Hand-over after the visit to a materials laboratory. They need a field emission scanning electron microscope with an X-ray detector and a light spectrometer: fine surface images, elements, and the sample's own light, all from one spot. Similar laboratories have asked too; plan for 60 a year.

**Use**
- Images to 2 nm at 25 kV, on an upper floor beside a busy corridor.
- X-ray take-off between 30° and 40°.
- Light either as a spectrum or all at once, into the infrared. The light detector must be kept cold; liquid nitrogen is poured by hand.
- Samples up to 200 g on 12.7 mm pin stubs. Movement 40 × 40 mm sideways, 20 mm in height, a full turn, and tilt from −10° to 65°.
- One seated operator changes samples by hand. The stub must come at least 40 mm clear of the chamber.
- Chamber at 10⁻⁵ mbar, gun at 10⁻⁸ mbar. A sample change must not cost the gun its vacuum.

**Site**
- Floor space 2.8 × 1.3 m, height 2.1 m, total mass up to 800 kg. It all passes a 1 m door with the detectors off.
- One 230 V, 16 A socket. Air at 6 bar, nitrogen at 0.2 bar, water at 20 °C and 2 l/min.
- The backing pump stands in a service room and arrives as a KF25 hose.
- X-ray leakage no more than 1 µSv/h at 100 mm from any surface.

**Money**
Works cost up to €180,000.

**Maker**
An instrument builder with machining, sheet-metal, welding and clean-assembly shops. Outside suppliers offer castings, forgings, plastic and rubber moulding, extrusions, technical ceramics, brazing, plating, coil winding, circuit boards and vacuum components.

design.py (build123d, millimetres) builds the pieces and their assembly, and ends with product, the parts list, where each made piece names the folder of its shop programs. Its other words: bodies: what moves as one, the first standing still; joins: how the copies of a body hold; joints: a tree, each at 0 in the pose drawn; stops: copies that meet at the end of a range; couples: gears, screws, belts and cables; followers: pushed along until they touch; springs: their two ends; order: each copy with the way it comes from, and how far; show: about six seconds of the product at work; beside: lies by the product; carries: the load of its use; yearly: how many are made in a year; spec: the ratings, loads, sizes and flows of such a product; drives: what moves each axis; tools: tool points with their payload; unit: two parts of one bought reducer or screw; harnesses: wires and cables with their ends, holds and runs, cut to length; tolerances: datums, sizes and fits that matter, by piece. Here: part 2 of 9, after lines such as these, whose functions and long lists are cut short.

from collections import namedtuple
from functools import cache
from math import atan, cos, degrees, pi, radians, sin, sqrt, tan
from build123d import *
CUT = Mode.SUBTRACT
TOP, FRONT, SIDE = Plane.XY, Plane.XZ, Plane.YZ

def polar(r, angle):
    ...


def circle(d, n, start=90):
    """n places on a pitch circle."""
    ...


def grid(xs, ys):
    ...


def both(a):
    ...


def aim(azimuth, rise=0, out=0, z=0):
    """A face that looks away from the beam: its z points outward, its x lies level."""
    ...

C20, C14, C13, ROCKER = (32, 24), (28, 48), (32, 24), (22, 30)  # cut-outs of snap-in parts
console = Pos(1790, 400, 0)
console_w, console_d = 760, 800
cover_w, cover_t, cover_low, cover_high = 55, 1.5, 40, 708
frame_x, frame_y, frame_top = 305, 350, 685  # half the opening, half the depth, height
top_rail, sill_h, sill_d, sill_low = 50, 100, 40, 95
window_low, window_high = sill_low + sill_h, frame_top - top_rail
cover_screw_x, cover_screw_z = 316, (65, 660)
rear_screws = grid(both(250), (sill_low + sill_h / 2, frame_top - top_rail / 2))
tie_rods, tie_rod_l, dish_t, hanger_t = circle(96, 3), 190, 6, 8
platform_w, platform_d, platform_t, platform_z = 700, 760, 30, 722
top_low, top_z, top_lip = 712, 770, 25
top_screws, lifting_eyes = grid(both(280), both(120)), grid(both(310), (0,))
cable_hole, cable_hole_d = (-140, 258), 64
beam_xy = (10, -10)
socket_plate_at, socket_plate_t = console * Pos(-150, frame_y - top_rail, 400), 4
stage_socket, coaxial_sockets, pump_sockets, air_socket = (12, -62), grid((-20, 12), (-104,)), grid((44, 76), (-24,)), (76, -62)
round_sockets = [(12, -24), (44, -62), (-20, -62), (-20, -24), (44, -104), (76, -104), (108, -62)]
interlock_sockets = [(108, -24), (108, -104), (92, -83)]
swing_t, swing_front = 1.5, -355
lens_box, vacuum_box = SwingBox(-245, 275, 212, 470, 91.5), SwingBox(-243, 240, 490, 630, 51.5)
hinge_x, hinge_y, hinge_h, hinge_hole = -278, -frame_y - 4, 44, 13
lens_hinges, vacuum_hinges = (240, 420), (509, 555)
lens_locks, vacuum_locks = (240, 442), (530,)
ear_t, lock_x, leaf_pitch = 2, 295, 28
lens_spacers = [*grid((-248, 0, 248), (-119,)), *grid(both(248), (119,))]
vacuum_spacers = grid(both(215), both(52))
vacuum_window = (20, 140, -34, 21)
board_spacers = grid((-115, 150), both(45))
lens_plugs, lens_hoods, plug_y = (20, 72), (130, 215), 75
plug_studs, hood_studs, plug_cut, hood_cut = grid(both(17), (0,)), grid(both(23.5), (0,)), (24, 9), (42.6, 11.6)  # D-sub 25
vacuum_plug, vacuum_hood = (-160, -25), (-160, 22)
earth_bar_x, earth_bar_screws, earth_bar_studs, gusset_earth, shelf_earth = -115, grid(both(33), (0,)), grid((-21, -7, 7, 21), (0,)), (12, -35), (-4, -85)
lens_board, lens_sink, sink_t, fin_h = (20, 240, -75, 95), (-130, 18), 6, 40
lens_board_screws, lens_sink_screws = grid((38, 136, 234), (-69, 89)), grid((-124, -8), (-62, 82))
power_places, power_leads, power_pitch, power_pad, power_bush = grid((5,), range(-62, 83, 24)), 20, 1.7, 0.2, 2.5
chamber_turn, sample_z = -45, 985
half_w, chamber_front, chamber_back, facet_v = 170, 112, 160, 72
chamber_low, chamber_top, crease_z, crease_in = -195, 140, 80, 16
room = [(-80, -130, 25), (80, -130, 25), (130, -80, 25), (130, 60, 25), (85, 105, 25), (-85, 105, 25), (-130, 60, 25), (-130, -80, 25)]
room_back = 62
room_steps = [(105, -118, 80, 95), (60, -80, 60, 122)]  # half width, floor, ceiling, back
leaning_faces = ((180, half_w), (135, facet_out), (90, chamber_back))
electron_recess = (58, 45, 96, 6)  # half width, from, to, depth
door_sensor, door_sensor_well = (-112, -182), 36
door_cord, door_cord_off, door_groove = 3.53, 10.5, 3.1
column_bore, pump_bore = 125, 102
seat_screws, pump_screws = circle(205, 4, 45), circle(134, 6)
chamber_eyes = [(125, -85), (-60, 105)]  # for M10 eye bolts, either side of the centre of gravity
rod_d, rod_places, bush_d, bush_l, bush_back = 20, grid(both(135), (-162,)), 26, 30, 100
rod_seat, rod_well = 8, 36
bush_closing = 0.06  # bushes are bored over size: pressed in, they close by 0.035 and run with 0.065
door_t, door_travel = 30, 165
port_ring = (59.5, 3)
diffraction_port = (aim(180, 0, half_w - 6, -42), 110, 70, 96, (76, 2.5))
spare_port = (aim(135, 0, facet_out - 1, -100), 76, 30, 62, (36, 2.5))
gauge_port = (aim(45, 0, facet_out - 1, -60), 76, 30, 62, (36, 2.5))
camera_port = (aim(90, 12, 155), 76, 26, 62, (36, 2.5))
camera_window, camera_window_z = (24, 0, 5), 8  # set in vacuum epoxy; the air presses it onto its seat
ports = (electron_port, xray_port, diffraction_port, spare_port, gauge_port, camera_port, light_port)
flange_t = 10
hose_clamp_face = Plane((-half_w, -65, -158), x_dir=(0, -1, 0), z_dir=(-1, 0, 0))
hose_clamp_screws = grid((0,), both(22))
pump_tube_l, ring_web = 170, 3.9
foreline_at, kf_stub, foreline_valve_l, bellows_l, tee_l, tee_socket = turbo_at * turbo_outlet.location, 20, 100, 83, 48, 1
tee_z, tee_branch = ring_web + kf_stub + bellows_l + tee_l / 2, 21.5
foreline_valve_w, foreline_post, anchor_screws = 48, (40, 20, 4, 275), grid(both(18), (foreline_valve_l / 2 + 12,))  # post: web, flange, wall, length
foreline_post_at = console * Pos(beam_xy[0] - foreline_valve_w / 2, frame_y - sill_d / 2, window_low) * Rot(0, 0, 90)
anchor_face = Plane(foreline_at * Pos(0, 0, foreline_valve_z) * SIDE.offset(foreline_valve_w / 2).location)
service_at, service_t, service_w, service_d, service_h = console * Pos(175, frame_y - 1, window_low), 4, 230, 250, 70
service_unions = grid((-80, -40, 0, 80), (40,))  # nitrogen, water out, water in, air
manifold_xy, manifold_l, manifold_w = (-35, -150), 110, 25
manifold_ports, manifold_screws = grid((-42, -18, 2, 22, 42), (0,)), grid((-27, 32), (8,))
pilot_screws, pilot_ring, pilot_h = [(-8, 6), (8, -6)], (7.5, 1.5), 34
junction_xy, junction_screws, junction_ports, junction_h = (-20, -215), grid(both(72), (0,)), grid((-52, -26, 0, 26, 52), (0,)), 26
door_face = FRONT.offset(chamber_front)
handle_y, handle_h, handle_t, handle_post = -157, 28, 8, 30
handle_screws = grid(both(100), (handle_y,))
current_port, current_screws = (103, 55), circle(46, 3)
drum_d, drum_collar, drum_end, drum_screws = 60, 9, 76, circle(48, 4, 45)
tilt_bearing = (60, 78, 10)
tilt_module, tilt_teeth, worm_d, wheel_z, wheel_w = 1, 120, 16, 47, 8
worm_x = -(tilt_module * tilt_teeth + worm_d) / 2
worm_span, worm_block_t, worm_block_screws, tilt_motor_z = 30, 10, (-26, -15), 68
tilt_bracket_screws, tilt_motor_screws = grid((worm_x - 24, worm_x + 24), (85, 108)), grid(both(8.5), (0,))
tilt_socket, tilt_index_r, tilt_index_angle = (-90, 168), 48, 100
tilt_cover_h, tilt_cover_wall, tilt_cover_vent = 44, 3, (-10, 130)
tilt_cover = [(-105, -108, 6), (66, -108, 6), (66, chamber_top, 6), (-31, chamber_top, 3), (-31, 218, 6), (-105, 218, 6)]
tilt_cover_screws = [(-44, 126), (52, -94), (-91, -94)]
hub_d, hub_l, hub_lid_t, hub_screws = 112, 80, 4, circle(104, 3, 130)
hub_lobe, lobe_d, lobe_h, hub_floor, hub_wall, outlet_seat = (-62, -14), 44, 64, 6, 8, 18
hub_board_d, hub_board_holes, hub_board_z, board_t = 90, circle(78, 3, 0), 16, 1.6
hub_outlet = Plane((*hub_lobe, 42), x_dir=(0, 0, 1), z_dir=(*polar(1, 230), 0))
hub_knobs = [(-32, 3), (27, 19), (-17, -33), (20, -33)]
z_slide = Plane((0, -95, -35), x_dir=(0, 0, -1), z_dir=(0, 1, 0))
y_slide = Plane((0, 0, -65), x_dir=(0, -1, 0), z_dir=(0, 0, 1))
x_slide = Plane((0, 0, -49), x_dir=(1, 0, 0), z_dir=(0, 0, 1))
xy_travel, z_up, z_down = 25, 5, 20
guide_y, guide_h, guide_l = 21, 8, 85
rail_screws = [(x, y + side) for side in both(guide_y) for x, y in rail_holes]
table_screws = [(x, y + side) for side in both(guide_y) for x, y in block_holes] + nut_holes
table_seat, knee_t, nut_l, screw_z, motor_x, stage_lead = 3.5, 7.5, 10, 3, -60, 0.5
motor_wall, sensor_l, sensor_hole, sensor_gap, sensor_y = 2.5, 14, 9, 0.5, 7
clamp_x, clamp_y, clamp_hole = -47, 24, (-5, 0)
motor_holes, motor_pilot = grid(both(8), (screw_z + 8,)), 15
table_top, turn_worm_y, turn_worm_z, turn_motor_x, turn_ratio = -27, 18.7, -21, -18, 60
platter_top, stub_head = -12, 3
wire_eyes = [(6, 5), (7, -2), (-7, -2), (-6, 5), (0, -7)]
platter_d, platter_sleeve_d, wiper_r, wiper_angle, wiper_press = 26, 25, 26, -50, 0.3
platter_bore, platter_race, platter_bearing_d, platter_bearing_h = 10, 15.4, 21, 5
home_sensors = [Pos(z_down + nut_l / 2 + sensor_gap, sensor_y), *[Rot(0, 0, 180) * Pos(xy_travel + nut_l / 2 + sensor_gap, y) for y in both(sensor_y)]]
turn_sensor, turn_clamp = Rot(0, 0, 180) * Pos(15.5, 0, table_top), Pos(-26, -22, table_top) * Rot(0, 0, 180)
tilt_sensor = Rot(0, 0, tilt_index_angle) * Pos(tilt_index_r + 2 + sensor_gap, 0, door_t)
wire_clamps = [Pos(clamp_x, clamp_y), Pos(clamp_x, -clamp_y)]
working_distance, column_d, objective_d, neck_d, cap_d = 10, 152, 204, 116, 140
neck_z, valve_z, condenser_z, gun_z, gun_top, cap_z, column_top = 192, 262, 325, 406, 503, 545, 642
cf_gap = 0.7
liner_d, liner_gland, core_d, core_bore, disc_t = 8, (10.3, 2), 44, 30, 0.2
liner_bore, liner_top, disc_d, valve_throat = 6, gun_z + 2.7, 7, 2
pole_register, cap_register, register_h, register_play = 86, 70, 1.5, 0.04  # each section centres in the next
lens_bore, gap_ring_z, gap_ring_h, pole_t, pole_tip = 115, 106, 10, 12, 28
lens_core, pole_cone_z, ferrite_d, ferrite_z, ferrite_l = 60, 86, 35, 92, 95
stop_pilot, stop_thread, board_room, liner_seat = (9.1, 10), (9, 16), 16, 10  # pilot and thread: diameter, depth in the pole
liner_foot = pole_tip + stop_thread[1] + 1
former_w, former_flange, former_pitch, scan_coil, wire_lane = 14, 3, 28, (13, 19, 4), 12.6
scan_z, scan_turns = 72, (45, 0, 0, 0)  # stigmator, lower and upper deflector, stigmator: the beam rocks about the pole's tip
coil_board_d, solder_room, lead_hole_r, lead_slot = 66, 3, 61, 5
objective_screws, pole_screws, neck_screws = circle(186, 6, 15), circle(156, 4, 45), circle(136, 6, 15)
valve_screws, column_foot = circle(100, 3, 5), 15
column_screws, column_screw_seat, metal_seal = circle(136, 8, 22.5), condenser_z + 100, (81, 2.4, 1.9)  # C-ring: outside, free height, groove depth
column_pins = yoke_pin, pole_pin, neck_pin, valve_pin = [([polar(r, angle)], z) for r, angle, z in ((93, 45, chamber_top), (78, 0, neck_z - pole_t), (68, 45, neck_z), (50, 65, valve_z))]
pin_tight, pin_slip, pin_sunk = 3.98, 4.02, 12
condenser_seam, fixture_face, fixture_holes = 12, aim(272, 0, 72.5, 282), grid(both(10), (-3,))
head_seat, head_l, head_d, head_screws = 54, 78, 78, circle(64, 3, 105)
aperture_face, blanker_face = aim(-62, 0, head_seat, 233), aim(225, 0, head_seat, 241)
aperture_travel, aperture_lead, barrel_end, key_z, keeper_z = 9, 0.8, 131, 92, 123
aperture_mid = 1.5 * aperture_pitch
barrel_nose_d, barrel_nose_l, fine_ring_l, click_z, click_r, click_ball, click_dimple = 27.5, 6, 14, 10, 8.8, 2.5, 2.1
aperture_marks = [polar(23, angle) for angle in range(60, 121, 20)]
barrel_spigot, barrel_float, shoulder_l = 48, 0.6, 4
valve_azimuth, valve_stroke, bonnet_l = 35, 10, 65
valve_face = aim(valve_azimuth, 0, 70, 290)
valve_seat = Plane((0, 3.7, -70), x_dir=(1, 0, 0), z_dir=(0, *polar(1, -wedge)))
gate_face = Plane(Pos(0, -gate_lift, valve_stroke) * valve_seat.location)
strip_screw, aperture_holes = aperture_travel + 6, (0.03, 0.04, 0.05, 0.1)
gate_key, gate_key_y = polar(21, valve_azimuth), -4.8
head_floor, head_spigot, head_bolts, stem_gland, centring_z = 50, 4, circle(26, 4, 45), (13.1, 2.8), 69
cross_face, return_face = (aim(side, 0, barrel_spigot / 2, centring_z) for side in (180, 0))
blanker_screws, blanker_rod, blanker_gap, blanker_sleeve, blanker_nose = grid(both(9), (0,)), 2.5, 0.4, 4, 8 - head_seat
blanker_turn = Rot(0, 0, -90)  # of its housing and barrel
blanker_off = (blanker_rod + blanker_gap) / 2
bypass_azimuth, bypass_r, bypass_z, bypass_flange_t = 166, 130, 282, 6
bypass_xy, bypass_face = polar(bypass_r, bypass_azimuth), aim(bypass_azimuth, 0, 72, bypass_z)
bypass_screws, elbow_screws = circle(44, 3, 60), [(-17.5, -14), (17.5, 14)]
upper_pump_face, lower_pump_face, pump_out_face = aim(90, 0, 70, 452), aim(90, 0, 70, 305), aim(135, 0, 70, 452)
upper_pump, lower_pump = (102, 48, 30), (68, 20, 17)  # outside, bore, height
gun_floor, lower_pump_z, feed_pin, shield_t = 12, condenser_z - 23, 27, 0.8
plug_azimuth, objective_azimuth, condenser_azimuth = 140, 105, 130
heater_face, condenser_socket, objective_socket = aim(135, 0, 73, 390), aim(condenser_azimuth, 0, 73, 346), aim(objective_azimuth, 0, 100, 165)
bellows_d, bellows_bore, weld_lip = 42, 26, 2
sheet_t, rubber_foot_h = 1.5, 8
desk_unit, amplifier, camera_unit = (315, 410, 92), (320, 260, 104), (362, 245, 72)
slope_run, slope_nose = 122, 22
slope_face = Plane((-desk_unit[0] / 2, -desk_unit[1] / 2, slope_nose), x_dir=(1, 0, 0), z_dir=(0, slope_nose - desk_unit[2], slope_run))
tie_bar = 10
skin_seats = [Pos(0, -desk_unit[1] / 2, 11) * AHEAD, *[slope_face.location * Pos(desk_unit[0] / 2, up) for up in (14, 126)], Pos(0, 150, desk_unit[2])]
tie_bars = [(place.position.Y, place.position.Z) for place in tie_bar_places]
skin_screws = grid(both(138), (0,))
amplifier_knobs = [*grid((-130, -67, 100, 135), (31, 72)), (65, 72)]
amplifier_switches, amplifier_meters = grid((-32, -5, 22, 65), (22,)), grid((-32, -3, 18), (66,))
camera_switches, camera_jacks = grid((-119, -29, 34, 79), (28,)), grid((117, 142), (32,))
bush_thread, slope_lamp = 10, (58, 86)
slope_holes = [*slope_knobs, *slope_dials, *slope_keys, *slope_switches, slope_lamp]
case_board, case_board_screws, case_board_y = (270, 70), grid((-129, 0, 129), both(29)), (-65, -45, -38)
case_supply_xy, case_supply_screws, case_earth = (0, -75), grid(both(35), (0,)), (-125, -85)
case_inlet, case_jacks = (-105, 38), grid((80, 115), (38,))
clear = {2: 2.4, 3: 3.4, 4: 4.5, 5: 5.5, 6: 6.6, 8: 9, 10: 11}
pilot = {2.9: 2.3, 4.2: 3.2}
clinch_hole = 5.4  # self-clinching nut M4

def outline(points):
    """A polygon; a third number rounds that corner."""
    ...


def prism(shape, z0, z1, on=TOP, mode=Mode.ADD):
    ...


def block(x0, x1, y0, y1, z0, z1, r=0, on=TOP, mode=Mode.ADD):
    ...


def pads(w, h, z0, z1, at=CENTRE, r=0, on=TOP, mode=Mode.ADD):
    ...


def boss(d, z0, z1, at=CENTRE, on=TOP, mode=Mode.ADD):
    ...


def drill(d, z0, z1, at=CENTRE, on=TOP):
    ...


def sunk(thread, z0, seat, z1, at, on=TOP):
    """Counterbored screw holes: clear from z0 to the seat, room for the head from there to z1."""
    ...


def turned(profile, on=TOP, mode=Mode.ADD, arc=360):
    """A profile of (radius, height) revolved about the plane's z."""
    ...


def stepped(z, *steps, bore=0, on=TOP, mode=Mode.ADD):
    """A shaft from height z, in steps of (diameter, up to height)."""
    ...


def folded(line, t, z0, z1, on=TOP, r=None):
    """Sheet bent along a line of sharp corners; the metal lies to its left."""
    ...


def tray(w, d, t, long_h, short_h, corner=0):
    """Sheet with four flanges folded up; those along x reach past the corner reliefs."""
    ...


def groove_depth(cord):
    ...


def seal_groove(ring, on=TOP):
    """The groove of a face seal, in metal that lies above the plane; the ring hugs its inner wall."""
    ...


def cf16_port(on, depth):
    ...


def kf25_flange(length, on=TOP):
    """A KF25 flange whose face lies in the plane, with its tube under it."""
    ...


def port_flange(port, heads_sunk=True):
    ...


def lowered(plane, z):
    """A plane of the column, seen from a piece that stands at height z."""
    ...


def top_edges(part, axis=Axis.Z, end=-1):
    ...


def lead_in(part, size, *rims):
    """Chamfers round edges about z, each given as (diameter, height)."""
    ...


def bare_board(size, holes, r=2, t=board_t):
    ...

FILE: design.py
@cache
def make_console_top():
    with BuildPart() as part:
        y, h = console_d / 2, top_z - top_low
        prism([(-y, 0), (y, 0), (y + top_lip, h - 20, 8), (y + top_lip, h, 12), (-y - top_lip, h, 12), (-y - top_lip, h - 20, 8)], -console_w / 2, console_w / 2, SIDE)
        for end in (0, -1):
            fillet(top_edges(part, Axis.X, end).filter_by(lambda e: e.center().Z > 1), 5)
        under = platform_z + platform_t - top_low
        pads(console_w - 16, console_d - 12, 0, under, r=12, mode=CUT)
        drill(254, 0, h, [beam_xy])
        drill(cable_hole_d, 0, h, [cable_hole])
        drill(pilot[4.2], under, h - 2.5, top_screws)
    return part.part


@cache
def make_chamber_seat():
    with BuildPart() as part:
        stepped(0, (250, sample_z + chamber_low - platform_z - platform_t), bore=156)
        drill(clear[10], 0, 50, seat_screws)
    return part.part


@cache
def make_side_cover():
    with BuildPart() as part:
        y, lip = console_d / 2, console_w / 2 - frame_x - 2
        folded([(lip, frame_y + cover_t), (cover_w, frame_y + cover_t), (cover_w, y), (0, y), (0, -y), (cover_w, -y), (cover_w, -frame_y - cover_t), (lip, -frame_y - cover_t)], cover_t, cover_low, cover_high)
        drill(clear[4], -frame_y - 2, frame_y + 2, grid((console_w / 2 - cover_screw_x,), cover_screw_z), FRONT)
    return part.part


@cache
def make_cover_strip():
    with BuildPart() as part:
        pads(14, 290, 0, 3)
    return part.part


@cache
def make_rear_cover():
    with BuildPart() as part:
        block(3 - frame_x, frame_x - 3, sill_low + 5, frame_top - 5, -cover_t, 0, 3, FRONT)
        drill(clear[4], -cover_t, 0, rear_screws, FRONT)
        drill(46, -cover_t, 0, [(beam_xy[0], foreline_at.position.Z)], FRONT)
        pads(90, 6, -cover_t, 0, grid((-180, -60, 60, 180), range(290, 371, 20)), 2.5, FRONT, CUT)
        pads(200, 36, -cover_t, 0, [((service_at.position - console.position).X, window_low + service_unions[0][1])], 6, FRONT, CUT)
    return part.part


@cache
def make_socket_plate():
    with BuildPart() as part:
        t = socket_plate_t
        folded([(-130, 0), (0, 0), (0, frame_top - hanger_t - 4 - socket_plate_at.position.Z)], t, -38, 120, SIDE)
        drill(20, 0, t, [stage_socket])
        drill(4, 0, t, [shelf_earth])
        drill(12, 0, t, round_sockets + pump_sockets)
        drill(bush_thread, 0, t, [*coaxial_sockets, *interlock_sockets, air_socket])
    return part.part


def swing_box(box, spacers):
    """A box's tray: its front lies on z = 0, y points down."""
    tray(box.right - box.left, box.high - box.low, swing_t, box.deep, box.deep)
    drill(clear[4], 0, swing_t, [(x, -y) for x, y in spacers])


def connector_holes(face, plugs, hoods):
    """Cut-outs and tapped holes for connectors that stand on a face."""
    for places, cut, studs in ((plugs, plug_cut, plug_studs), (hoods, hood_cut, hood_studs)):
        pads(*cut, -2, 0, places, 1, face, CUT)
        drill(3, -2, 0, [(x + dx, y) for x, y in places for dx, _ in studs], face)


@cache
def make_lens_box():
    with BuildPart() as part:
        swing_box(lens_box, lens_spacers)
        top = (lens_box.high - lens_box.low) / 2
        pads(16, 3, top - 2, top, grid(range(0, 241, 30), (14, 26, 38, 50)), 1.2, FRONT, CUT)
        block(-250, -192, 14, 60, top - 2, top, 2, FRONT, CUT)
        block(240, 250, 21, 95, 0, swing_t, 1, mode=CUT)
        connector_holes(FRONT.offset(top), grid(lens_plugs, (plug_y,)), grid(lens_hoods, (plug_y,)))
        for d, holes in ((clinch_hole, earth_bar_screws), (5, earth_bar_studs)):
            drill(d, top - 2, top, [(earth_bar_x + x, plug_y) for x, _ in holes], FRONT)
    return part.part


@cache
def make_vacuum_box():
    with BuildPart() as part:
        swing_box(vacuum_box, vacuum_spacers)
        x0, x1, y0, y1 = vacuum_window
        block(x0, x1, -y1, -y0, 0, swing_t, 2, mode=CUT)
        drill(clear[3], 0, swing_t, board_spacers)
    return part.part


def swing_back(box, spacers):
    pads(box.right - box.left, box.high - box.low, 0, swing_t, r=2)
    drill(clear[4], 0, swing_t, [(x, -y) for x, y in spacers])


@cache
def make_lens_box_back():
    with BuildPart() as part:
        swing_back(lens_box, lens_spacers)
        pads(60, 5, 0, swing_t, grid((-130, -60, 10, 80), [y for row in range(76, 107, 10) for y in both(row)]), 2, mode=CUT)  # air rises through the heat sink
    return part.part


@cache
def make_vacuum_box_back():
    with BuildPart() as part:
        swing_back(vacuum_box, vacuum_spacers)
        connector_holes(TOP.offset(swing_t), [vacuum_plug], [vacuum_hood])
    return part.part


@cache
def make_vacuum_board():
    with BuildPart() as part:
        block(-125, 160, -55, 55, 0, board_t, 2)
        drill(3.2, 0, board_t, board_spacers)
    return part.part


@cache
def make_lens_board():
    with BuildPart() as part:
        block(*lens_board, 0, board_t, 2)
        drill(3.2, 0, board_t, lens_board_screws)
    return part.part


@cache
def make_lens_heat_sink():
    with BuildPart() as part:
        block(*lens_sink, *lens_board[2:], 0, sink_t)
        for x in range(lens_sink[0] + 14, -10, 10):
            block(x, x + 2.5, *lens_board[2:], sink_t, sink_t + fin_h)
        drill(clear[3], 0, sink_t, lens_sink_screws)
        drill(3, 0, sink_t, power_places)
    return part.part


@cache
def make_earth_bar():
    with BuildPart() as part:
        pads(80, 10, 0, 4)
        drill(clear[4], 0, 4, earth_bar_screws)
        drill(4, 0, 4, earth_bar_studs)
    return part.part


def hinge_ear(box, hinges):
    axis = hinge_x - box.left
    folded([(axis + 6, 0), (0, 0), (0, 20)], ear_t, hinges[0] - 26 - box.low, hinges[1] + 26 - box.low)
    drill(clinch_hole, -ear_t, 0, [(axis + hinge_hole, z - box.low + dz) for z in hinges for dz in both(leaf_pitch / 2)], FRONT)


def lock_ear(box, locks):
    folded([(0, 20), (0, 0), (lock_x + 8 - box.right, 0)], ear_t, 0, box.high - box.low)
    drill(clear[5], -ear_t, 0, [(lock_x - box.right, z - box.low) for z in locks], FRONT)


@cache
def make_lens_hinge_ear():
    with BuildPart() as part:
        hinge_ear(lens_box, lens_hinges)
    return part.part


@cache
def make_lens_lock_ear():
    with BuildPart() as part:
        lock_ear(lens_box, lens_locks)
    return part.part


@cache
def make_vacuum_hinge_ear():
    with BuildPart() as part:
        hinge_ear(vacuum_box, vacuum_hinges)
    return part.part


@cache
def make_vacuum_lock_ear():
    with BuildPart() as part:
        lock_ear(vacuum_box, vacuum_locks)
    return part.part


# Pumping line


@cache
def make_pump_flange():
    with BuildPart() as part:
        stepped(0, (148, 12), bore=pump_bore)
        drill(108.1, 8, 12)
        seal_groove((110, 3))
        drill(clear[6], 0, 12, pump_screws)
    return part.part


@cache
def make_pump_tube():
    with BuildPart() as part:
        stepped(0, (108, pump_tube_l - 16), bore=pump_bore)
    return part.part


@cache
def make_inlet_flange():  # ISO-K 100
    with BuildPart() as part:
        stepped(0, (130, 12), bore=pump_bore)
        drill(108.1, 8, 12)
        stepped(10, (125, 12), bore=115, mode=CUT)
    return part.part


@cache
def make_foreline_flange():  # KF25, with a collar that is welded round its rim
    with BuildPart() as part:
        kf25_flange(kf_stub)
        stepped(-kf_stub, (bellows_d, 4 - kf_stub), bore=24)
    return part.part


@cache
def make_foreline_tee():
    with BuildPart() as part:
        half, flat = tee_l / 2, tee_branch + tee_socket
        pads(2 * flat, 2 * flat, -half, half)
        stepped(-half, (24, half - tee_socket), (bellows_d + 0.1, half), mode=CUT)
        stepped(0, (16, tee_branch), (bellows_d + 0.1, flat), on=Plane.ZX, mode=CUT)
    return part.part


@cache
def make_foreline_post():
    with BuildPart() as part:
        web, flange, wall, length = foreline_post
        block(-web / 2, web / 2, 0, flange, 0, length)
        block(wall - web / 2, web / 2 - wall, wall, flange, 0, length, mode=CUT)
        drill(clear[5], 0, wall, anchor_screws, Plane(foreline_post_at.inverse() * anchor_face.location))
    return part.part


@cache
def make_service_plate():
    with BuildPart() as part:
        folded([(-service_d, 0), (0, 0), (0, service_h)], service_t, -service_w / 2, service_w / 2, SIDE)
        drill(12, 0, service_t, service_unions, FRONT)
        for (x, y), holes in ((manifold_xy, manifold_screws), (junction_xy, junction_screws)):
            drill(4, 0, service_t, holes, Plane((x, y, 0)))
    return part.part


@cache
def make_air_manifold():  # one gallery at 6 bar
    with BuildPart() as part:
        half, middle = manifold_l / 2, manifold_w / 2
        pads(manifold_l, manifold_w, 0, manifold_w)
        stepped(manifold_ports[0][0] - 5, (9, half - 8), (10, half), on=Plane(Pos(0, 0, middle) * SIDE.location), mode=CUT)
        drill(5, middle, manifold_w, manifold_ports[:1])
        drill(4, manifold_w - 10, manifold_w, pilot_screws, Plane(Pos(*manifold_ports[0]) * Rot(0, 0, -90)))
        drill(9, middle, manifold_w, manifold_ports[1:])
        drill(10, manifold_w - 7, manifold_w, manifold_ports[1:])
        drill(clear[4], 0, manifold_w, manifold_screws)
    return part.part


# Controllers


def case_screws(unit):
    return grid(both(unit[1] / 2 - 35), (10,))


def case_floor(unit, board_y):
    """Holes for the board's standoffs, the supply and the earth stud."""
    rear = Plane((0, unit[1] / 2))
    drill(4.2, 0, sheet_t, case_board_screws, Plane((0, board_y)))
    drill(clear[3], 0, sheet_t, case_supply_screws, Plane(rear.location * Pos(case_supply_xy)))
    drill(clear[4], 0, sheet_t, [case_earth], rear)


def case_rear(y):
    pads(*C14[::-1], -y, sheet_t - y, [case_inlet], 0.5, FRONT, CUT)
    drill(bush_thread + 0.2, -y, sheet_t - y, case_jacks, FRONT)


def chassis(unit, corner, holes, board_y):
    w, d, h = unit
    tray(w - 2 * sheet_t, d - 4, sheet_t, h - sheet_t - 0.3, 18, corner)
    drill(pilot[2.9], -w, w, case_screws(unit), SIDE)
    drill(bush_thread + 0.2, 0, d, holes, FRONT)
    case_floor(unit, board_y)
    case_rear(d / 2 - 2)


def hood(unit, corner):
    w, d, h = unit
    folded([(w / 2, 1), (w / 2, h), (-w / 2, h), (-w / 2, 1)], sheet_t, -d / 2, d / 2, FRONT, corner)
    drill(3.2, -w, w, case_screws(unit), SIDE)


@cache
def make_amplifier_chassis():
    with BuildPart() as part:
        chassis(amplifier, 3, amplifier_knobs + amplifier_switches + amplifier_meters, case_board_y[1])
    return part.part


@cache
def make_amplifier_hood():
    with BuildPart() as part:
        hood(amplifier, 3)
    return part.part


@cache
def make_amplifier_fascia():
    with BuildPart() as part:
        block(8 - amplifier[0] / 2, amplifier[0] / 2 - 8, 9, amplifier[2] - 7, 0, 1, 2, FRONT)
        drill(bush_thread + 0.2, 0, 1, amplifier_knobs + amplifier_switches + amplifier_meters, FRONT)
    return part.part


@cache
def make_camera_unit_chassis():
    with BuildPart() as part:
        chassis(camera_unit, 10, camera_switches + camera_jacks, case_board_y[2])
    return part.part


@cache
def make_camera_unit_hood():
    with BuildPart() as part:
        hood(camera_unit, 10)
    return part.part


@cache
def make_desk_unit_base():
    with BuildPart() as part:
        w, d, h = desk_unit
        folded([(-w / 2, h), (-w / 2, 0), (w / 2, 0), (w / 2, h)], sheet_t, -d / 2, d / 2, FRONT)
        prism([(-d / 2, slope_nose), (slope_run - d / 2, h), (-d / 2, h)], -w, w, SIDE, CUT)
        drill(clear[4], -w, w, tie_bars, SIDE)
        case_floor(desk_unit, case_board_y[0])
    return part.part


@cache
def make_desk_unit_skin():
    with BuildPart() as part:
        w, d, h = desk_unit
        half = w / 2 - sheet_t - 0.3
        folded([(d / 2, 3.5), (d / 2, h), (slope_run - d / 2, h), (-d / 2, slope_nose), (-d / 2, 3.5)], sheet_t, -half, half, SIDE)
        drill(bush_thread + 0.2, -3, 1, slope_holes, slope_face)
        for seat in skin_seats:
            drill(clear[3], -sheet_t, 0, skin_screws, Plane(seat))
        case_rear(d / 2)
    return part.part


@cache
def make_tie_bar():
    with BuildPart() as part:
        half = desk_unit[0] / 2 - sheet_t
        pads(tie_bar, tie_bar, -half, half, on=SIDE)
        for x in (-half, half - 12):
            drill(4, x, x + 12, on=SIDE)
        drill(3, -tie_bar, tie_bar, skin_screws)
    return part.part


@cache
def make_controller_board():
    with BuildPart() as part:
        bare_board(case_board, case_board_screws)
    return part.part


# Chamber


def dovetail():
    """The undercut groove that keeps the door's O-ring when the door is open."""
    depth = groove_depth(door_cord)
    with BuildPart() as groove:
        with BuildSketch(door_face.offset(-depth)):
            add(outline(room))
            offset(amount=door_cord_off + door_groove / 2 + depth * tan(radians(30)))
        extrude(amount=depth, taper=30)
        with BuildSketch(Plane(door_face.origin, x_dir=-door_face.x_dir, z_dir=-door_face.z_dir)):
            add(outline(room))
            offset(amount=door_cord_off - door_groove / 2)
        extrude(amount=depth, taper=30, mode=CUT)
    return groove.part


@cache
def make_chamber():
    with BuildPart() as part:
        corner = half_w + facet_v - chamber_back
        prism([(-half_w, -chamber_front), (half_w, -chamber_front), (half_w, facet_v), (corner, chamber_back), (-corner, chamber_back), (-half_w, facet_v)], chamber_low, chamber_top)
        for azimuth, out in leaning_faces:
            prism([(out, crease_z), (out + 1, chamber_top), (out - crease_in, chamber_top)], -2 * half_w, 2 * half_w, aim(azimuth - 90), CUT)
        prism(room, -room_back, chamber_front, FRONT, CUT)
        for half, floor, ceiling, back in room_steps:
            block(-half, half, floor, ceiling, -back, 0, 25, FRONT, CUT)
        add(dovetail(), mode=CUT)
        drill(6.5, -groove_depth(door_cord), 0, [(0, room[0][1] - door_cord_off)], door_face)
        drill(column_bore, 70, chamber_top)
        drill(6, chamber_top - 14, chamber_top, objective_screws)
        drill(pin_tight, chamber_top - pin_sunk, chamber_top, yoke_pin[0])
        drill(pump_bore, chamber_low, -120)
        drill(6, chamber_low, chamber_low + 17, pump_screws)
        drill(10, chamber_low, chamber_low + 23, seat_screws)
        drill(10, chamber_top - 20, chamber_top, chamber_eyes)
        drill(20, 40, chamber_top, [bypass_xy])
        drill(3, -9, 0, bypass_screws, Plane((*bypass_xy, chamber_top)))
        for face, seat, bore, screws, _ in ports:
            drill(seat, 0, 70, on=face)
            drill(bore, -80, 0, on=face)
            drill(4, -9, 0, circle(screws, 3), face)
        half, low, high, deep = electron_recess
        block(-half, half, low, high, -half_w, deep - half_w, 5, SIDE, CUT)
        drill(bush_d, -chamber_back, chamber_front, rod_places, FRONT)
        drill(rod_well, -chamber_back, -bush_back, rod_places, FRONT)
        drill(4, -12, 0, hose_clamp_screws, hose_clamp_face)
        drill(8, -door_sensor_well, 0, [door_sensor], door_face)
        drill(20, chamber_low, door_sensor[1] + 6, [(door_sensor[0], door_sensor_well - chamber_front)])
    return part.part


@cache
def make_door_bush():
    with BuildPart() as part:
        stepped(0, (bush_d + 0.04, bush_l), bore=rod_d + bush_closing)
        lead_in(part, 0.8, (bush_d + 0.04, bush_l), (rod_d + bush_closing, 0), (rod_d + bush_closing, bush_l))
    return part.part


@cache
def make_diffraction_blank():
    with BuildPart() as part:
        port_flange(diffraction_port)
    return part.part


@cache
def make_spare_blank():
    with BuildPart() as part:
        port_flange(spare_port)
    return part.part


@cache
def make_gauge_flange():  # KF25
    with BuildPart() as part:
        port_flange(gauge_port)
        kf25_flange(25, TOP.offset(flange_t + 25))
        drill(24, 0, flange_t)
    return part.part


@cache
def make_camera_flange():
    with BuildPart() as part:
        port_flange(camera_port)
        boss(40, flange_t, 28)
        stepped(0, (18, camera_window_z), (camera_window[0] + 0.1, 13), (26, 16), (25.4, 28), mode=CUT)  # window seat and C mount
    return part.part


@cache
def make_hose_clamp():
    with BuildPart() as part:
        pads(18, 62, 0, 30, r=2)
        prism([(-11, 0), (11, 0), (11, 23, 10.9), (-11, 23, 10.9)], -9, 9, SIDE, CUT)
        sunk(4, 0, 21, 30, hose_clamp_screws)
    return part.part


# Door and tilt drive


@cache
def make_door():
    with BuildPart() as part:
        edge = [(-half_w, chamber_low + 3, 2), (half_w, chamber_low + 3, 2), (half_w, chamber_top, 2), (crease_in - half_w, chamber_top, 2), (-half_w, crease_z)]
        prism(edge, 3, door_t)
        prism(offset(outline([p[:2] for p in edge]), -5, mode=Mode.PRIVATE), 0, 3)
        seat, wide = tilt_bearing[1] - 0.01, tilt_bearing[2]  # K6; with the drum's k5 it takes 0.015 of the bearing's 0.023 to 0.043
        stepped(0, (seat, wide), (71, wide + 0.5), (drum_d + 0.2, 13.1), (drum_d + 4.7, 16.9), (drum_d + 0.2, door_t - wide - 0.5), (71, door_t - wide), (seat, door_t), mode=CUT)
        drill(rod_d, 0, rod_seat, rod_places)
        sunk(8, rod_seat, door_t - 9, door_t, rod_places)
        drill(3.3, 0, door_t, handle_screws)
        drill(12, 0, door_t, [current_port])
        drill(3, -9, 0, current_screws, Plane((*current_port, door_t)))
        block_screws = grid([worm_x + x for x in worm_block_screws], both(worm_span + worm_block_t / 2))
        drill(4, door_t - 12, door_t, block_screws + tilt_bracket_screws + tilt_cover_screws + handle_screws)
        mounting_holes(TOP, 6, tilt_sensor)
        drill(5, -half_w, 8 - half_w, [(-136, 12)], SIDE)
    return part.part


@cache
def make_door_rod():
    with BuildPart() as part:
        length = rod_seat + chamber_front + bush_back + door_travel
        boss(rod_d - 0.04, 0, length)
        chamfer(part.edges().filter_by(GeomType.CIRCLE), 0.8)
        drill(8, 0, 30)
        drill(8, length - 30, length)
    return part.part


@cache
def make_door_handle():
    with BuildPart() as part:
        pads(2 * half_w - 4, handle_h, 0, handle_t, r=4)
        sunk(4, 0, 3, handle_t, [(x, 0) for x, _ in handle_screws])
    return part.part


@cache
def make_handle_post():
    with BuildPart() as part:
        stepped(0, (16, handle_post), bore=clear[4])
    return part.part


@cache
def make_current_flange():
    with BuildPart() as part:
        stepped(0, (60, 6), bore=bush_thread)
        seal_groove((24, 2))
        drill(bush_thread + 5.2, 6 - groove_depth(2), 6)  # for the O-ring under the hermetic socket's collar
        sunk(3, 0, 3, 6, current_screws)
    return part.part


@cache
def make_tilt_drum():
    with BuildPart() as part:
        stepped(-drum_collar, (66, 0), (drum_d + 0.01, tilt_bearing[2]), (drum_d, door_t), (drum_d - 0.04, drum_end), bore=30)  # k5 at the collar, h5 under the seal and the outer bearing
        drill(36.05, drum_end - 14, drum_end)
        lead_in(part, 1, (drum_d - 0.04, drum_end))
        drill(4, -drum_collar, 2, drum_screws)
        for x, y in drum_screws:  # vents the blind holes into the bore; the bearing covers the outer end
            drill(1.5, -drum_d / 4, drum_d / 2, on=Plane((x, y, 1), z_dir=(x, y, 0)))
        drill(4, drum_end - 10, drum_end, drum_screws)
        block(-8, 8, drum_d / 2 - 0.5, drum_d, wheel_z + 13, wheel_z + 23, mode=CUT)
    return part.part


def tooth_ring():
    """The wheel's outline, with a gap that faces the worm."""
    r, m, flank = tilt_module * tilt_teeth / 2, tilt_module, tan(radians(20))
    points = []
    for k in range(tilt_teeth):
        for side, up in ((-1, m), (-1, -1.25 * m), (1, -1.25 * m), (1, m)):
            half_gap = pi * m / 4 + 0.07 + up * flank
            points.append(polar(r + up, 360 * k / tilt_teeth + side * degrees(half_gap / r)))
    return outline(points)

@cache
def make_tilt_wheel():
    with BuildPart() as part:
        twist = degrees(wheel_w / worm_d / tilt_teeth)
        teeth = tooth_ring()
        loft([Pos(0, 0, wheel_z + side * wheel_w / 2) * Rot(0, 0, side * twist) * teeth for side in both(1)], ruled=True)
        stepped(door_t, (66, wheel_z), (76, drum_end))
        drill(drum_d, door_t, drum_end)
        drill(5, -40, 0, [(0, wheel_z + 18)], FRONT)
        drill(3.98, wheel_z - wheel_w / 2, wheel_z + wheel_w / 2, [polar(tilt_index_r, tilt_index_angle)])
    return part.part


@cache
def make_tilt_worm():
    with BuildPart() as part:
        m, r, flank = tilt_module, worm_d / 2, tan(radians(20))
        lead, root, tip = pi * m, r - 1.25 * m, r + 1.2 * m
        stepped(-worm_span - 5, (6, -worm_span), (8, -10), (worm_d + 2 * m, 10), (8, worm_span), (6, 52))
        gap = [(x, side * (lead / 4 + 0.02 + (x - r) * flank)) for x, side in ((root, -1), (tip, -1), (tip, 1), (root, 1))]
        groove = Solid.sweep((FRONT * outline(gap)).face(), Edge.make_helix(lead, lead, r), is_frenet=True)
        for k in range(-5, 4):
            add(Pos(0, 0, (k + 0.5) * lead) * groove, mode=CUT)
    return part.part


@cache
def make_worm_block():
    with BuildPart() as part:
        half = wheel_z - door_t
        block(-32, 11, -half, half, 0, worm_block_t, 2)
        stepped(0, (12.99, 5), (10, worm_block_t), mode=CUT)
        drill(clear[4], -half, half, grid(worm_block_screws, (worm_block_t / 2,)), FRONT)
    return part.part


@cache
def make_tilt_motor_bracket():
    with BuildPart() as part:
        back = wheel_z - door_t
        folded([(-17, 0), (back, 0), (back, 148)], 3, -33, 33, SIDE)
        drill(8, 0, 3)
        drill(clear[3], 0, 3, tilt_motor_screws)
        holes = [(x - worm_x, y - tilt_motor_z + 3) for x, y in tilt_bracket_screws + tilt_cover_screws[:1]]
        drill(clear[4], -back, 3 - back, holes, FRONT)
        drill(12, -back, 3 - back, [(tilt_socket[0] - worm_x, tilt_socket[1] - tilt_motor_z + 3)], FRONT)
    return part.part


@cache
def make_tilt_cover():
    with BuildPart() as part:
        h, w = tilt_cover_h, tilt_cover_wall
        prism(tilt_cover, 0, h)
        fillet(top_edges(part), 2.5)
        prism(offset(outline(tilt_cover), -w, mode=Mode.PRIVATE), 0, h - w, mode=CUT)
        boss(13, 3, h - w, tilt_cover_screws[:1])
        boss(13, 0, h - w, tilt_cover_screws[1:])
        turned([(82, h), (86, h), (85.5, h + 1.5), (82.5, h + 1.5)], Plane(Rot(0, 0, 55)), arc=70)
        sunk(4, 0, h - 12, h, tilt_cover_screws)
        drill(5, h - w, h, [tilt_cover_vent])
        drill(78, 0, h)
    return part.part


@cache
def make_stage_hub():
    with BuildPart() as part:
        boss(hub_d, 0, lobe_h)
        boss(lobe_d, 0, lobe_h, [hub_lobe])
        fillet(part.edges().filter_by(Axis.Z).filter_by(lambda e: e.center().X < 0), 9)
        boss(hub_d, 0, hub_l)
        drill(hub_d - 2 * hub_wall, hub_floor, hub_l)
        drill(34, 0, hub_floor)
        drill(clear[4], 0, hub_floor, drum_screws)
        drill(3, 0, hub_floor, hub_board_holes)
        drill(3, hub_l - 11, hub_l, hub_screws)
        stepped(-40, (16, 0), (20, outlet_seat), (30, 30), on=hub_outlet, mode=CUT)
    return part.part


@cache
def make_hub_lid():
    with BuildPart() as part:
        boss(hub_d, 0, hub_lid_t)
        chamfer(top_edges(part), 1)
        drill(clear[3], 0, hub_lid_t, hub_screws)
        drill(bush_thread, 0, hub_lid_t, hub_knobs)
    return part.part


@cache
def make_hub_board():  # joins the conduit, the feedthrough and the four knobs
    with BuildPart() as part:
        stepped(0, (hub_board_d, board_t), bore=24)
        drill(3.2, 0, board_t, hub_board_holes)
    return part.part


# Stage, built about the sample point


def slide_bed(on, back, ahead, thick):
    """Rail holes, the motor's wall, and the pocket whose ends stop the nut. Holes go through, so that they trap no air."""
    wall = screw_z + 11
    block(motor_x, motor_x + 4, -12, 12, 0, guide_h, on=on)
    block(motor_x, motor_x + motor_wall, -12, 12, guide_h, wall, on=on)
    block(motor_x - 4, motor_x + 7, -4.6, 4.6, screw_z - 7.8, wall, 2.5, on, CUT)
    block(-back - nut_l / 2, ahead + nut_l / 2, -11, 11, -2, 0, 2.5, on, CUT)
    drill(2, -thick, 0, rail_screws, on)
    drill(clear[2], motor_x, motor_x + motor_wall, motor_holes, Plane(on.location * SIDE.location))
    drill(motor_pilot + 0.1, motor_x, motor_x + 1.6, [(0, screw_z)], Plane(on.location * SIDE.location))  # NEMA 8


def mounting_holes(on, thick, sensor, clamp=None):
    """Tapped holes for a home sensor and a wire clamp."""
    drill(2, -thick, 0, [(sensor_hole, 0)], Plane(on.location * sensor))
    if clamp:
        drill(2, -thick, 0, [clamp_hole], Plane(on.location * clamp))


def slide_table(on, thick):
    sunk(2, guide_h, guide_h + table_seat, guide_h + thick, table_screws, on)


@cache
def make_tilt_cradle():
    with BuildPart() as part:
        block(motor_x, 45, -33, 33, -8, 0, 4, z_slide)
        slide_bed(z_slide, z_up, z_down, 8)
        mounting_holes(z_slide, 8, home_sensors[0])
        sunk(4, -drum_collar, -drum_collar - 3.5, -drum_collar - 8, drum_screws, door_face)
        drill(22, -drum_collar - 8, 0, on=door_face)
    return part.part


@cache
def make_wire_guide():
    with BuildPart() as part:
        boss(21.94, 0, 6)
        lead_in(part, 0.5, (21.94, 6))
        drill(2.4, 0, 6, wire_eyes)
        drill(5, 0, 6)
    return part.part


@cache
def make_wire_clamp():
    with BuildPart() as part:
        block(-8, 3, -2.5, 2.5, 0, 3)
        pads(2.2, 5, 0, 2.1, mode=CUT)
        drill(clear[2], 0, 3, [clamp_hole])
    return part.part


@cache
def make_stage_knee():
    with BuildPart() as part:
        block(-22, 40, -30, 30, guide_h, guide_h + knee_t, on=z_slide)
        block(motor_x, 80, -30, 30, -10, 0, on=y_slide)
        drill(clear[2], guide_h, guide_h + knee_t, table_screws, z_slide)
        slide_bed(y_slide, xy_travel, xy_travel, 10)
        mounting_holes(y_slide, 10, home_sensors[1], wire_clamps[0])
    return part.part


@cache
def make_y_table():
    with BuildPart() as part:
        block(motor_x, 45, -30, 30, -8, 0, 4, x_slide)
        slide_bed(x_slide, xy_travel, xy_travel, 8)
        mounting_holes(x_slide, 8, home_sensors[2], wire_clamps[1])
        slide_table(y_slide, 8)
    return part.part


@cache
def make_x_table():
    with BuildPart() as part:
        block(-30, 22, -30, 30, guide_h, guide_h + 14, 3, x_slide)
        block(turn_motor_x, turn_motor_x + 4, turn_worm_y - 7, turn_worm_y + 7, table_top, turn_worm_z + 7)
        slide_table(x_slide, 14)
        stepped(table_top - 8, (platter_sleeve_d, table_top), mode=CUT)
        drill(8, turn_motor_x, turn_motor_x + 4, [(turn_worm_y, turn_worm_z)], SIDE)
        mounting_holes(TOP, 6, turn_sensor, turn_clamp)
        drill(3, table_top - 14, table_top, [polar(wiper_r, wiper_angle)])
    return part.part


@cache
def make_platter_sleeve():  # insulates the platter, so that the specimen current can be measured
    with BuildPart() as part:
        stepped(-8, (platter_sleeve_d - 0.06, 0), bore=18)
        drill(platter_bearing_d + 0.05, -platter_bearing_h, 0)
        lead_in(part, 0.4, (platter_sleeve_d - 0.06, -8))
    return part.part


@cache
def make_wiper_post():
    with BuildPart() as part:
        top = platter_top - table_top - wiper_press
        stepped(-6, (3, -1), (2.3, 0), (6, top))
        lead_in(part, 0.4, (3, -6))
        drill(2, top - 8, top)
    return part.part


@cache
def make_wiper():  # takes the specimen current off the platter; the same lead gives the touch alarm
    with BuildPart() as part:
        tip = platter_d / 2 - 2 - wiper_r
        prism([(tip, -1, 0.5), (-3, -2.5), (6, -2.5, 1), (6, 2.5, 1), (-3, 2.5), (tip, 1, 0.5)], 0, 0.2)
        drill(2.2, 0, 0.2)
    return part.part


@cache
def make_stage_platter():
    with BuildPart() as part:
        foot, seat = table_top - platter_bearing_h - platter_top, platter_bore + 0.004  # bearing seat k5, knurled under the wheel
        stepped(foot, (seat, -6), (14, -4), (platter_d, 0), bore=2)
        lead_in(part, 0.5, (seat, foot))
        drill(5, -10, 0)
    return part.part


@cache
def make_stub_holder():  # takes a 12.7 pin stub
    with BuildPart() as part:
        top = -stub_head - platter_top
        stepped(-7, (5, -1.5), (3.8, 0), (13, top), bore=1.5)
        lead_in(part, 0.6, (5, -7))
        drill(3.2, 0.5, top)
        drill(3, 0, 7, [(0, 5)], FRONT)
    return part.part


def yoke_profiles():
    """The objective yoke's outside and inside, each from the tip upward."""
    tip, h, r, ledge = working_distance - chamber_top, neck_z - chamber_top, column_bore / 2 - 0.05, gap_ring_z - chamber_top
    outside = [(8, tip), (r, -36), (r, 0), (objective_d / 2, 0), (objective_d / 2, h - 1.5), (objective_d / 2 - 1.5, h)]
    inside = [(5, tip), (5, tip + 8), (8, tip + 10), (50, ledge - 11), (50, ledge), (lens_bore / 2, ledge), (lens_bore / 2, 7), (lens_bore / 2 + 1, 10), (72, 10), (72, h - pole_t), (84, h - pole_t), (84, h)]
    return outside, inside


# Column


@cache
def make_objective_yoke():
    with BuildPart() as part:
        h = neck_z - chamber_top
        outside, inside = yoke_profiles()
        turned(outside + inside[::-1])
        seal_groove((135, 3))
        sunk(6, 0, column_foot, h, objective_screws)
        drill(4, h - 2 * pole_t, h - pole_t, pole_screws)
        drill(pin_slip, 0, 10, yoke_pin[0])
        drill(pin_tight, h - pole_t - pin_sunk, h - pole_t, pole_pin[0])
        socket_hole(lowered(objective_socket, chamber_top), 30)
    return part.part


def socket_hole(on, depth):
    drill(20, 0, 6, on=on)
    drill(12, -9, 0, on=on)
    drill(11, -depth, 0, on=on)


@cache
def make_objective_pole():
    with BuildPart() as part:
        tip, floor, lane = pole_tip - neck_z, scan_z - neck_z, Plane(Rot(0, 0, objective_azimuth))
        gland, deep = liner_gland
        turned([(0, tip), (6, tip), (lens_core / 2, pole_cone_z - neck_z), (lens_core / 2, -pole_t), (83.97, -pole_t), (83.97, 0), (0, 0)])
        stepped(0, (pole_register - register_play, register_h), (coil_board_d + 2, solder_room), bore=coil_board_d - 2)
        stepped(tip, *[(d, tip + depth) for d, depth in (stop_pilot, stop_thread)], (liner_d + 0.1, floor - deep), (gland, floor), (core_bore, ferrite_z - neck_z), (ferrite_d, 0), mode=CUT)
        lead_in(part, 0.8, (2 * 83.97, -pole_t))
        block(41, lead_hole_r, -6, 6, -lead_slot, register_h, on=lane, mode=CUT)
        drill(12, -lead_slot, register_h, [(41, 0)], lane)
        drill(12, -pole_t, 0, [(lead_hole_r, 0)], lane)
        sunk(4, -pole_t, -5, 0, pole_screws)
        drill(6, -pole_t, 0, neck_screws)
        drill(pin_slip, -pole_t, 0, pole_pin[0])
        drill(pin_tight, -pole_t, 0, neck_pin[0])
    return part.part


@cache
def make_objective_coil():
    with BuildPart() as part:
        stepped(0, (lens_bore - 2, neck_z - pole_t - gap_ring_z - gap_ring_h), bore=lens_core + 0.2)
    return part.part


@cache
def make_gap_ring():  # keeps the coil out of the vacuum
    with BuildPart() as part:
        low, high, deep = gap_ring_h / 2 - 1.8, gap_ring_h / 2 + 1.8, 4.8
        stepped(0, (lens_bore - 0.1, low), (lens_bore - deep, high), (lens_bore - 0.1, gap_ring_h))
        stepped(0, (lens_core + 0.1, low), (lens_core + deep, high), (lens_core + 0.1, gap_ring_h), mode=CUT)
    return part.part


@cache
def make_ferrite_sleeve():  # returns the scan coils' flux, so that it stirs no eddy currents in the core
    with BuildPart() as part:
        stepped(0, (ferrite_d - 0.1, ferrite_l), bore=core_bore)
    return part.part


def former_disc():
    """A flange that centres in the core's bore, with four notches for the leads and a seat for the former under it."""
    stepped(0, (core_bore - 0.1, former_flange), bore=liner_d + 0.2)
    drill(11.1, 0, 1.5)
    for turn in range(45, 360, 90):
        pads(12, 5, 0, former_flange, [(wire_lane + 3.6, 0)], 2.4, Plane(Rot(0, 0, turn)), CUT)


@cache
def make_scan_former():  # carries two pairs of coils
    with BuildPart() as part:
        former_disc()
        pads(former_w, former_w, former_flange, former_flange + scan_coil[1] + 1, r=1)
        boss(13, former_flange, former_pitch)
        boss(11, former_pitch, former_pitch + 1.2)
        drill(liner_d + 0.2, 0, former_pitch + 2)
    return part.part


@cache
def make_scan_coil():  # a flat coil whose field crosses the beam
    with BuildPart() as part:
        wide, long, thick = scan_coil
        with BuildSketch():
            SlotOverall(long, wide, rotation=90)
            SlotOverall(long - 9, wide - 9, rotation=90, mode=CUT)
        extrude(amount=thick)
    return part.part


@cache
def make_coil_board():  # joins opposite coils in series and damps them
    with BuildPart() as part:
        stepped(0, (coil_board_d, board_t), bore=core_bore + 1)
    return part.part


@cache
def make_lower_liner():  # its tapered end leads it through the O-ring
    with BuildPart() as part:
        top = neck_z + board_room + liner_seat - liner_foot
        turned([(liner_bore / 2, 0), (liner_d / 2 - 0.5, 0), (liner_d / 2, 2), (liner_d / 2, top), (liner_bore / 2, top)])
    return part.part


@cache
def make_aperture_holder():  # centres the final stop in the pole's bore; a pegged key unscrews it from the chamber, and it is changed with its disc
    with BuildPart() as part:
        (pilot, reach), (thread, depth) = stop_pilot, stop_thread
        stepped(-3, (9.8, 0), (pilot - 0.04, reach - 2.5), (thread - 1.4, reach), (thread, depth - 1))
        lead_in(part, 0.7, (thread, depth - 1))
        stepped(-3, (disc_d + 0.02, 0), (4, depth), mode=CUT)
        pads(12, 2.2, -3, -1.5, mode=CUT)
    return part.part


@cache
def make_aperture_block():
    with BuildPart() as part:
        h = valve_z - neck_z
        stepped(0, (column_d - 2, 10), (neck_d, h), (33.95, h + 2))
        stepped(0, (pole_register, board_room), (liner_d + 0.1, board_room + liner_seat), (28, h + 2), mode=CUT)
        drill(clear[6], 0, 10, neck_screws)
        drill(6, h - 14, h, valve_screws)
        drill(pin_slip, 0, 10, neck_pin[0])
        drill(pin_tight, h - pin_sunk, h, valve_pin[0])
        for face in (lowered(aperture_face, neck_z), lowered(blanker_face, neck_z)):
            drill(41, 0, 10, on=face)
            stepped(-head_seat, (10.5, -head_spigot - stem_gland[1]), (stem_gland[0], 0), on=face, mode=CUT)
            drill(4, -12, 0, head_bolts, face)
    return part.part


@cache
def make_head_housing():  # common to both heads; the aperture's rod pivots in its spigot
    with BuildPart() as part:
        stepped(-head_spigot, (stem_gland[0] - 0.05, 0), (40, 42), (head_d, head_l), bore=10)
        lead_in(part, 1.2, (head_d, 42))
        stepped(0, (11, head_floor), (barrel_spigot + 2, head_l), mode=CUT)
        sunk(4, 0, 32, head_floor, head_bolts)
        drill(3, head_l - 12, head_l, head_screws)
        drill(3, head_floor - 8, head_floor, blanker_screws, Plane(blanker_turn))
        drill(6, 0, head_d, on=cross_face)
        drill(10, 0, head_d, on=return_face)
    return part.part


@cache
def make_aperture_barrel():  # slides across under three shoulder screws, between a fine knob and a plunger: a turn moves the aperture 0.25
    with BuildPart() as part:
        end = barrel_end - head_l
        groove = end + barrel_nose_l / 2
        stepped(-13, (barrel_spigot, 0), (head_d, 6), (32, end), (barrel_nose_d, groove - 1.3), (24.2, groove + 1.3), (barrel_nose_d, end + barrel_nose_l), bore=10)
        drill(10.5, -13, 18)
        pads(4.1 + 2 * barrel_float, 4.1, 0, 6, head_screws, 2, mode=CUT)
        drill(9.5, shoulder_l - 0.04, 6, head_screws)
        drill(2, 5.5, 6, aperture_marks)
        drill(4, 0, 16, [(0, key_z - head_l), (0, keeper_z - head_l)], FRONT)
    return part.part


@cache
def make_aperture_rod():
    with BuildPart() as part:
        tip, blade = -head_seat - 4, strip_screw + 4 - head_seat
        boss(9.95, tip, 108)
        lead_in(part, 1, (9.95, tip))
        for y0, y1 in ((-6, -2.5), (0, 6)):
            block(-6, 6, y0, y1, tip, blade, mode=CUT)
        pads(2.2, aperture_travel + 3, -6, 6, [(0, aperture_mid - head_seat)], 1.05, FRONT, CUT)
        drill(2, -6, 6, [(0, strip_screw - head_seat)], FRONT)
        pads(2.6, aperture_travel + 2.5, 3.7, 6, [(0, key_z + aperture_mid)], 1.25, FRONT, CUT)
        drill(5, 82, 108)
    return part.part


@cache
def make_aperture_knob():
    with BuildPart() as part:
        groove = keeper_z - barrel_end
        stepped(-41, (5, -17), (3.8, -15), (9.95, groove - 1.3), (7.4, groove + 1.3), (9.95, barrel_nose_l), (2 * click_r, fine_ring_l), (36, 24), (24, 27))
        lead_in(part, 0.6, (5, -41), (36, fine_ring_l), (36, 24))
        drill(12, 25, 27)
        drill(click_dimple, click_r - 2, click_r, [(0, click_z)], FRONT)
    return part.part


@cache
def make_fine_ring():  # carries the click: turned against its O-ring, it takes the knob along and centres the hole along the rod
    with BuildPart() as part:
        stepped(0.05, (32, 4), (36, fine_ring_l - 0.1), bore=2 * click_r + 0.4)
        drill(barrel_nose_d + 0.06, 0, barrel_nose_l + 0.2)
        lead_in(part, 0.6, (36, 4), (36, fine_ring_l - 0.1), (barrel_nose_d + 0.06, 0.05))
        drill(4, 0, 18, [(0, click_z)], FRONT)
    return part.part


@cache
def make_blanker_barrel():
    with BuildPart() as part:
        stepped(0, (head_d, 6), (32, 36), (24, 62), bore=bush_thread)
        drill(16, 0, 50)
        sunk(3, 0, 3, 6, head_screws)
    return part.part


@cache
def make_blanker_stem():  # its tongue is the earthed plate
    with BuildPart() as part:
        stepped(-head_seat - 4, (9.95, head_floor), (25, head_floor + 4))
        lead_in(part, 1, (9.95, -head_seat - 4))
        block(-blanker_gap / 2, 6, -6, 6, -head_seat - 4, blanker_nose, mode=CUT)
        drill(7.8, blanker_nose + 14, head_floor + 4)
        drill(blanker_sleeve + 0.1, blanker_nose, blanker_nose + 14, [(blanker_off, 0)])
        drill(clear[3], head_floor, head_floor + 4, blanker_screws)
    return part.part


@cache
def make_blanker_insulator():
    with BuildPart() as part:
        stepped(0, (blanker_sleeve, 18), bore=blanker_rod + 0.1)
    return part.part


@cache
def make_blanker_electrode():  # at 15 V it throws a 30 kV beam 0.43 aside on the stop under the liner, where the widest needs 0.37
    with BuildPart() as part:
        boss(blanker_rod, 0, head_seat + head_floor + 10)
    return part.part


@cache
def make_valve_block():
    with BuildPart() as part:
        h, gate, floor = condenser_z - valve_z, lowered(valve_face, valve_z), lower_pump_z - valve_z
        boss(column_d, 0, h)
        chamfer(part.edges().filter_by(GeomType.CIRCLE), 1)
        stepped(0, (34, 2.5), (32, gate.origin.Z + 2), (valve_throat, floor - 1), (16.1, floor), (cap_register, h), mode=CUT)
        drill(18, -8, 0, on=Plane(gate.location * valve_seat.location))
        drill(3, floor - 7, floor, pump_holes(lower_pump))
        seal_groove(port_ring)
        sunk(6, 0, column_foot, h, valve_screws)
        drill(6, h - 13, h, column_screws)
        drill(pin_slip, 0, 10, valve_pin[0])
        drill(38, 0, 10, on=gate)
        drill(20, -17, 0, on=gate)
        drill(12, -64, 0, on=gate)
        drill(pin_tight, 0, gate.origin.Z, [gate_key])  # the pin that keeps the gate upright
        cf16_port(lowered(lower_pump_face, valve_z), 42)
        side = lowered(bypass_face, valve_z)
        pads(70, 42, 0, 10, on=side, mode=CUT)
        drill(16, -62, 0, on=side)
        drill(3, -9, 0, elbow_screws, side)
        front = lowered(fixture_face, valve_z)
        pads(70, 44, 0, 10, on=front, mode=CUT)
        drill(4, -9, 0, fixture_holes, front)
    return part.part


@cache
def make_valve_bonnet():
    with BuildPart() as part:
        stepped(-12, (20, -3), (17.7, 0), (36, bonnet_l - 8), (48, bonnet_l))
        lead_in(part, 1.2, (20, -12))
        stepped(-12, (12, 8.6), (15.1, 11.4), (12, 24), (14.5, bonnet_l - 16), (16, bonnet_l), mode=CUT)
        seal_groove((24, 2))
        drill(2, 0, 20, [(0, 29)], FRONT)  # breather
    return part.part


@cache
def make_valve_gate():
    with BuildPart() as part:
        stepped(-66, (11.95, 24 + valve_stroke), (14, bonnet_l - 12))
        lead_in(part, 0.8, (11.95, -66))
        block(-7, 7, -20, 10, 0, 6, on=gate_face, mode=CUT)
        stepped(-1, (7.8, 0), bore=3.9, on=gate_face, mode=CUT)
        block(-2.05, 2.05, -70, -36, -gate_key_y - 0.2, 7, 2, FRONT, CUT)
        drill(6, bonnet_l - 26, bonnet_l)
    return part.part


@cache
def make_pump_shield():  # keeps the lower ion pump's field off the beam
    with BuildPart() as part:
        stepped(0, (16, condenser_z - register_h - lower_pump_z + 1), bore=14)
        for side in (FRONT, SIDE):
            drill(6, -10, 10, [(0, 19)], side)
    return part.part


@cache
def make_pump_lead():  # from the feedthrough's pin to the lower ion pump
    with BuildPart() as part:
        pin = 70 + cf_gap - feed_pin - lower_pump[0] / 2
        stepped(-4, (3, 2), (5, pin + 6))
        drill(3, pin, pin + 6)
    return part.part


@cache
def make_bypass_tube():
    with BuildPart() as part:
        stepped(0, (54, bypass_flange_t), (26, bypass_z - chamber_top - 17), bore=21)
        seal_groove((24, 2))
        drill(clear[3], 0, bypass_flange_t, bypass_screws)
    return part.part
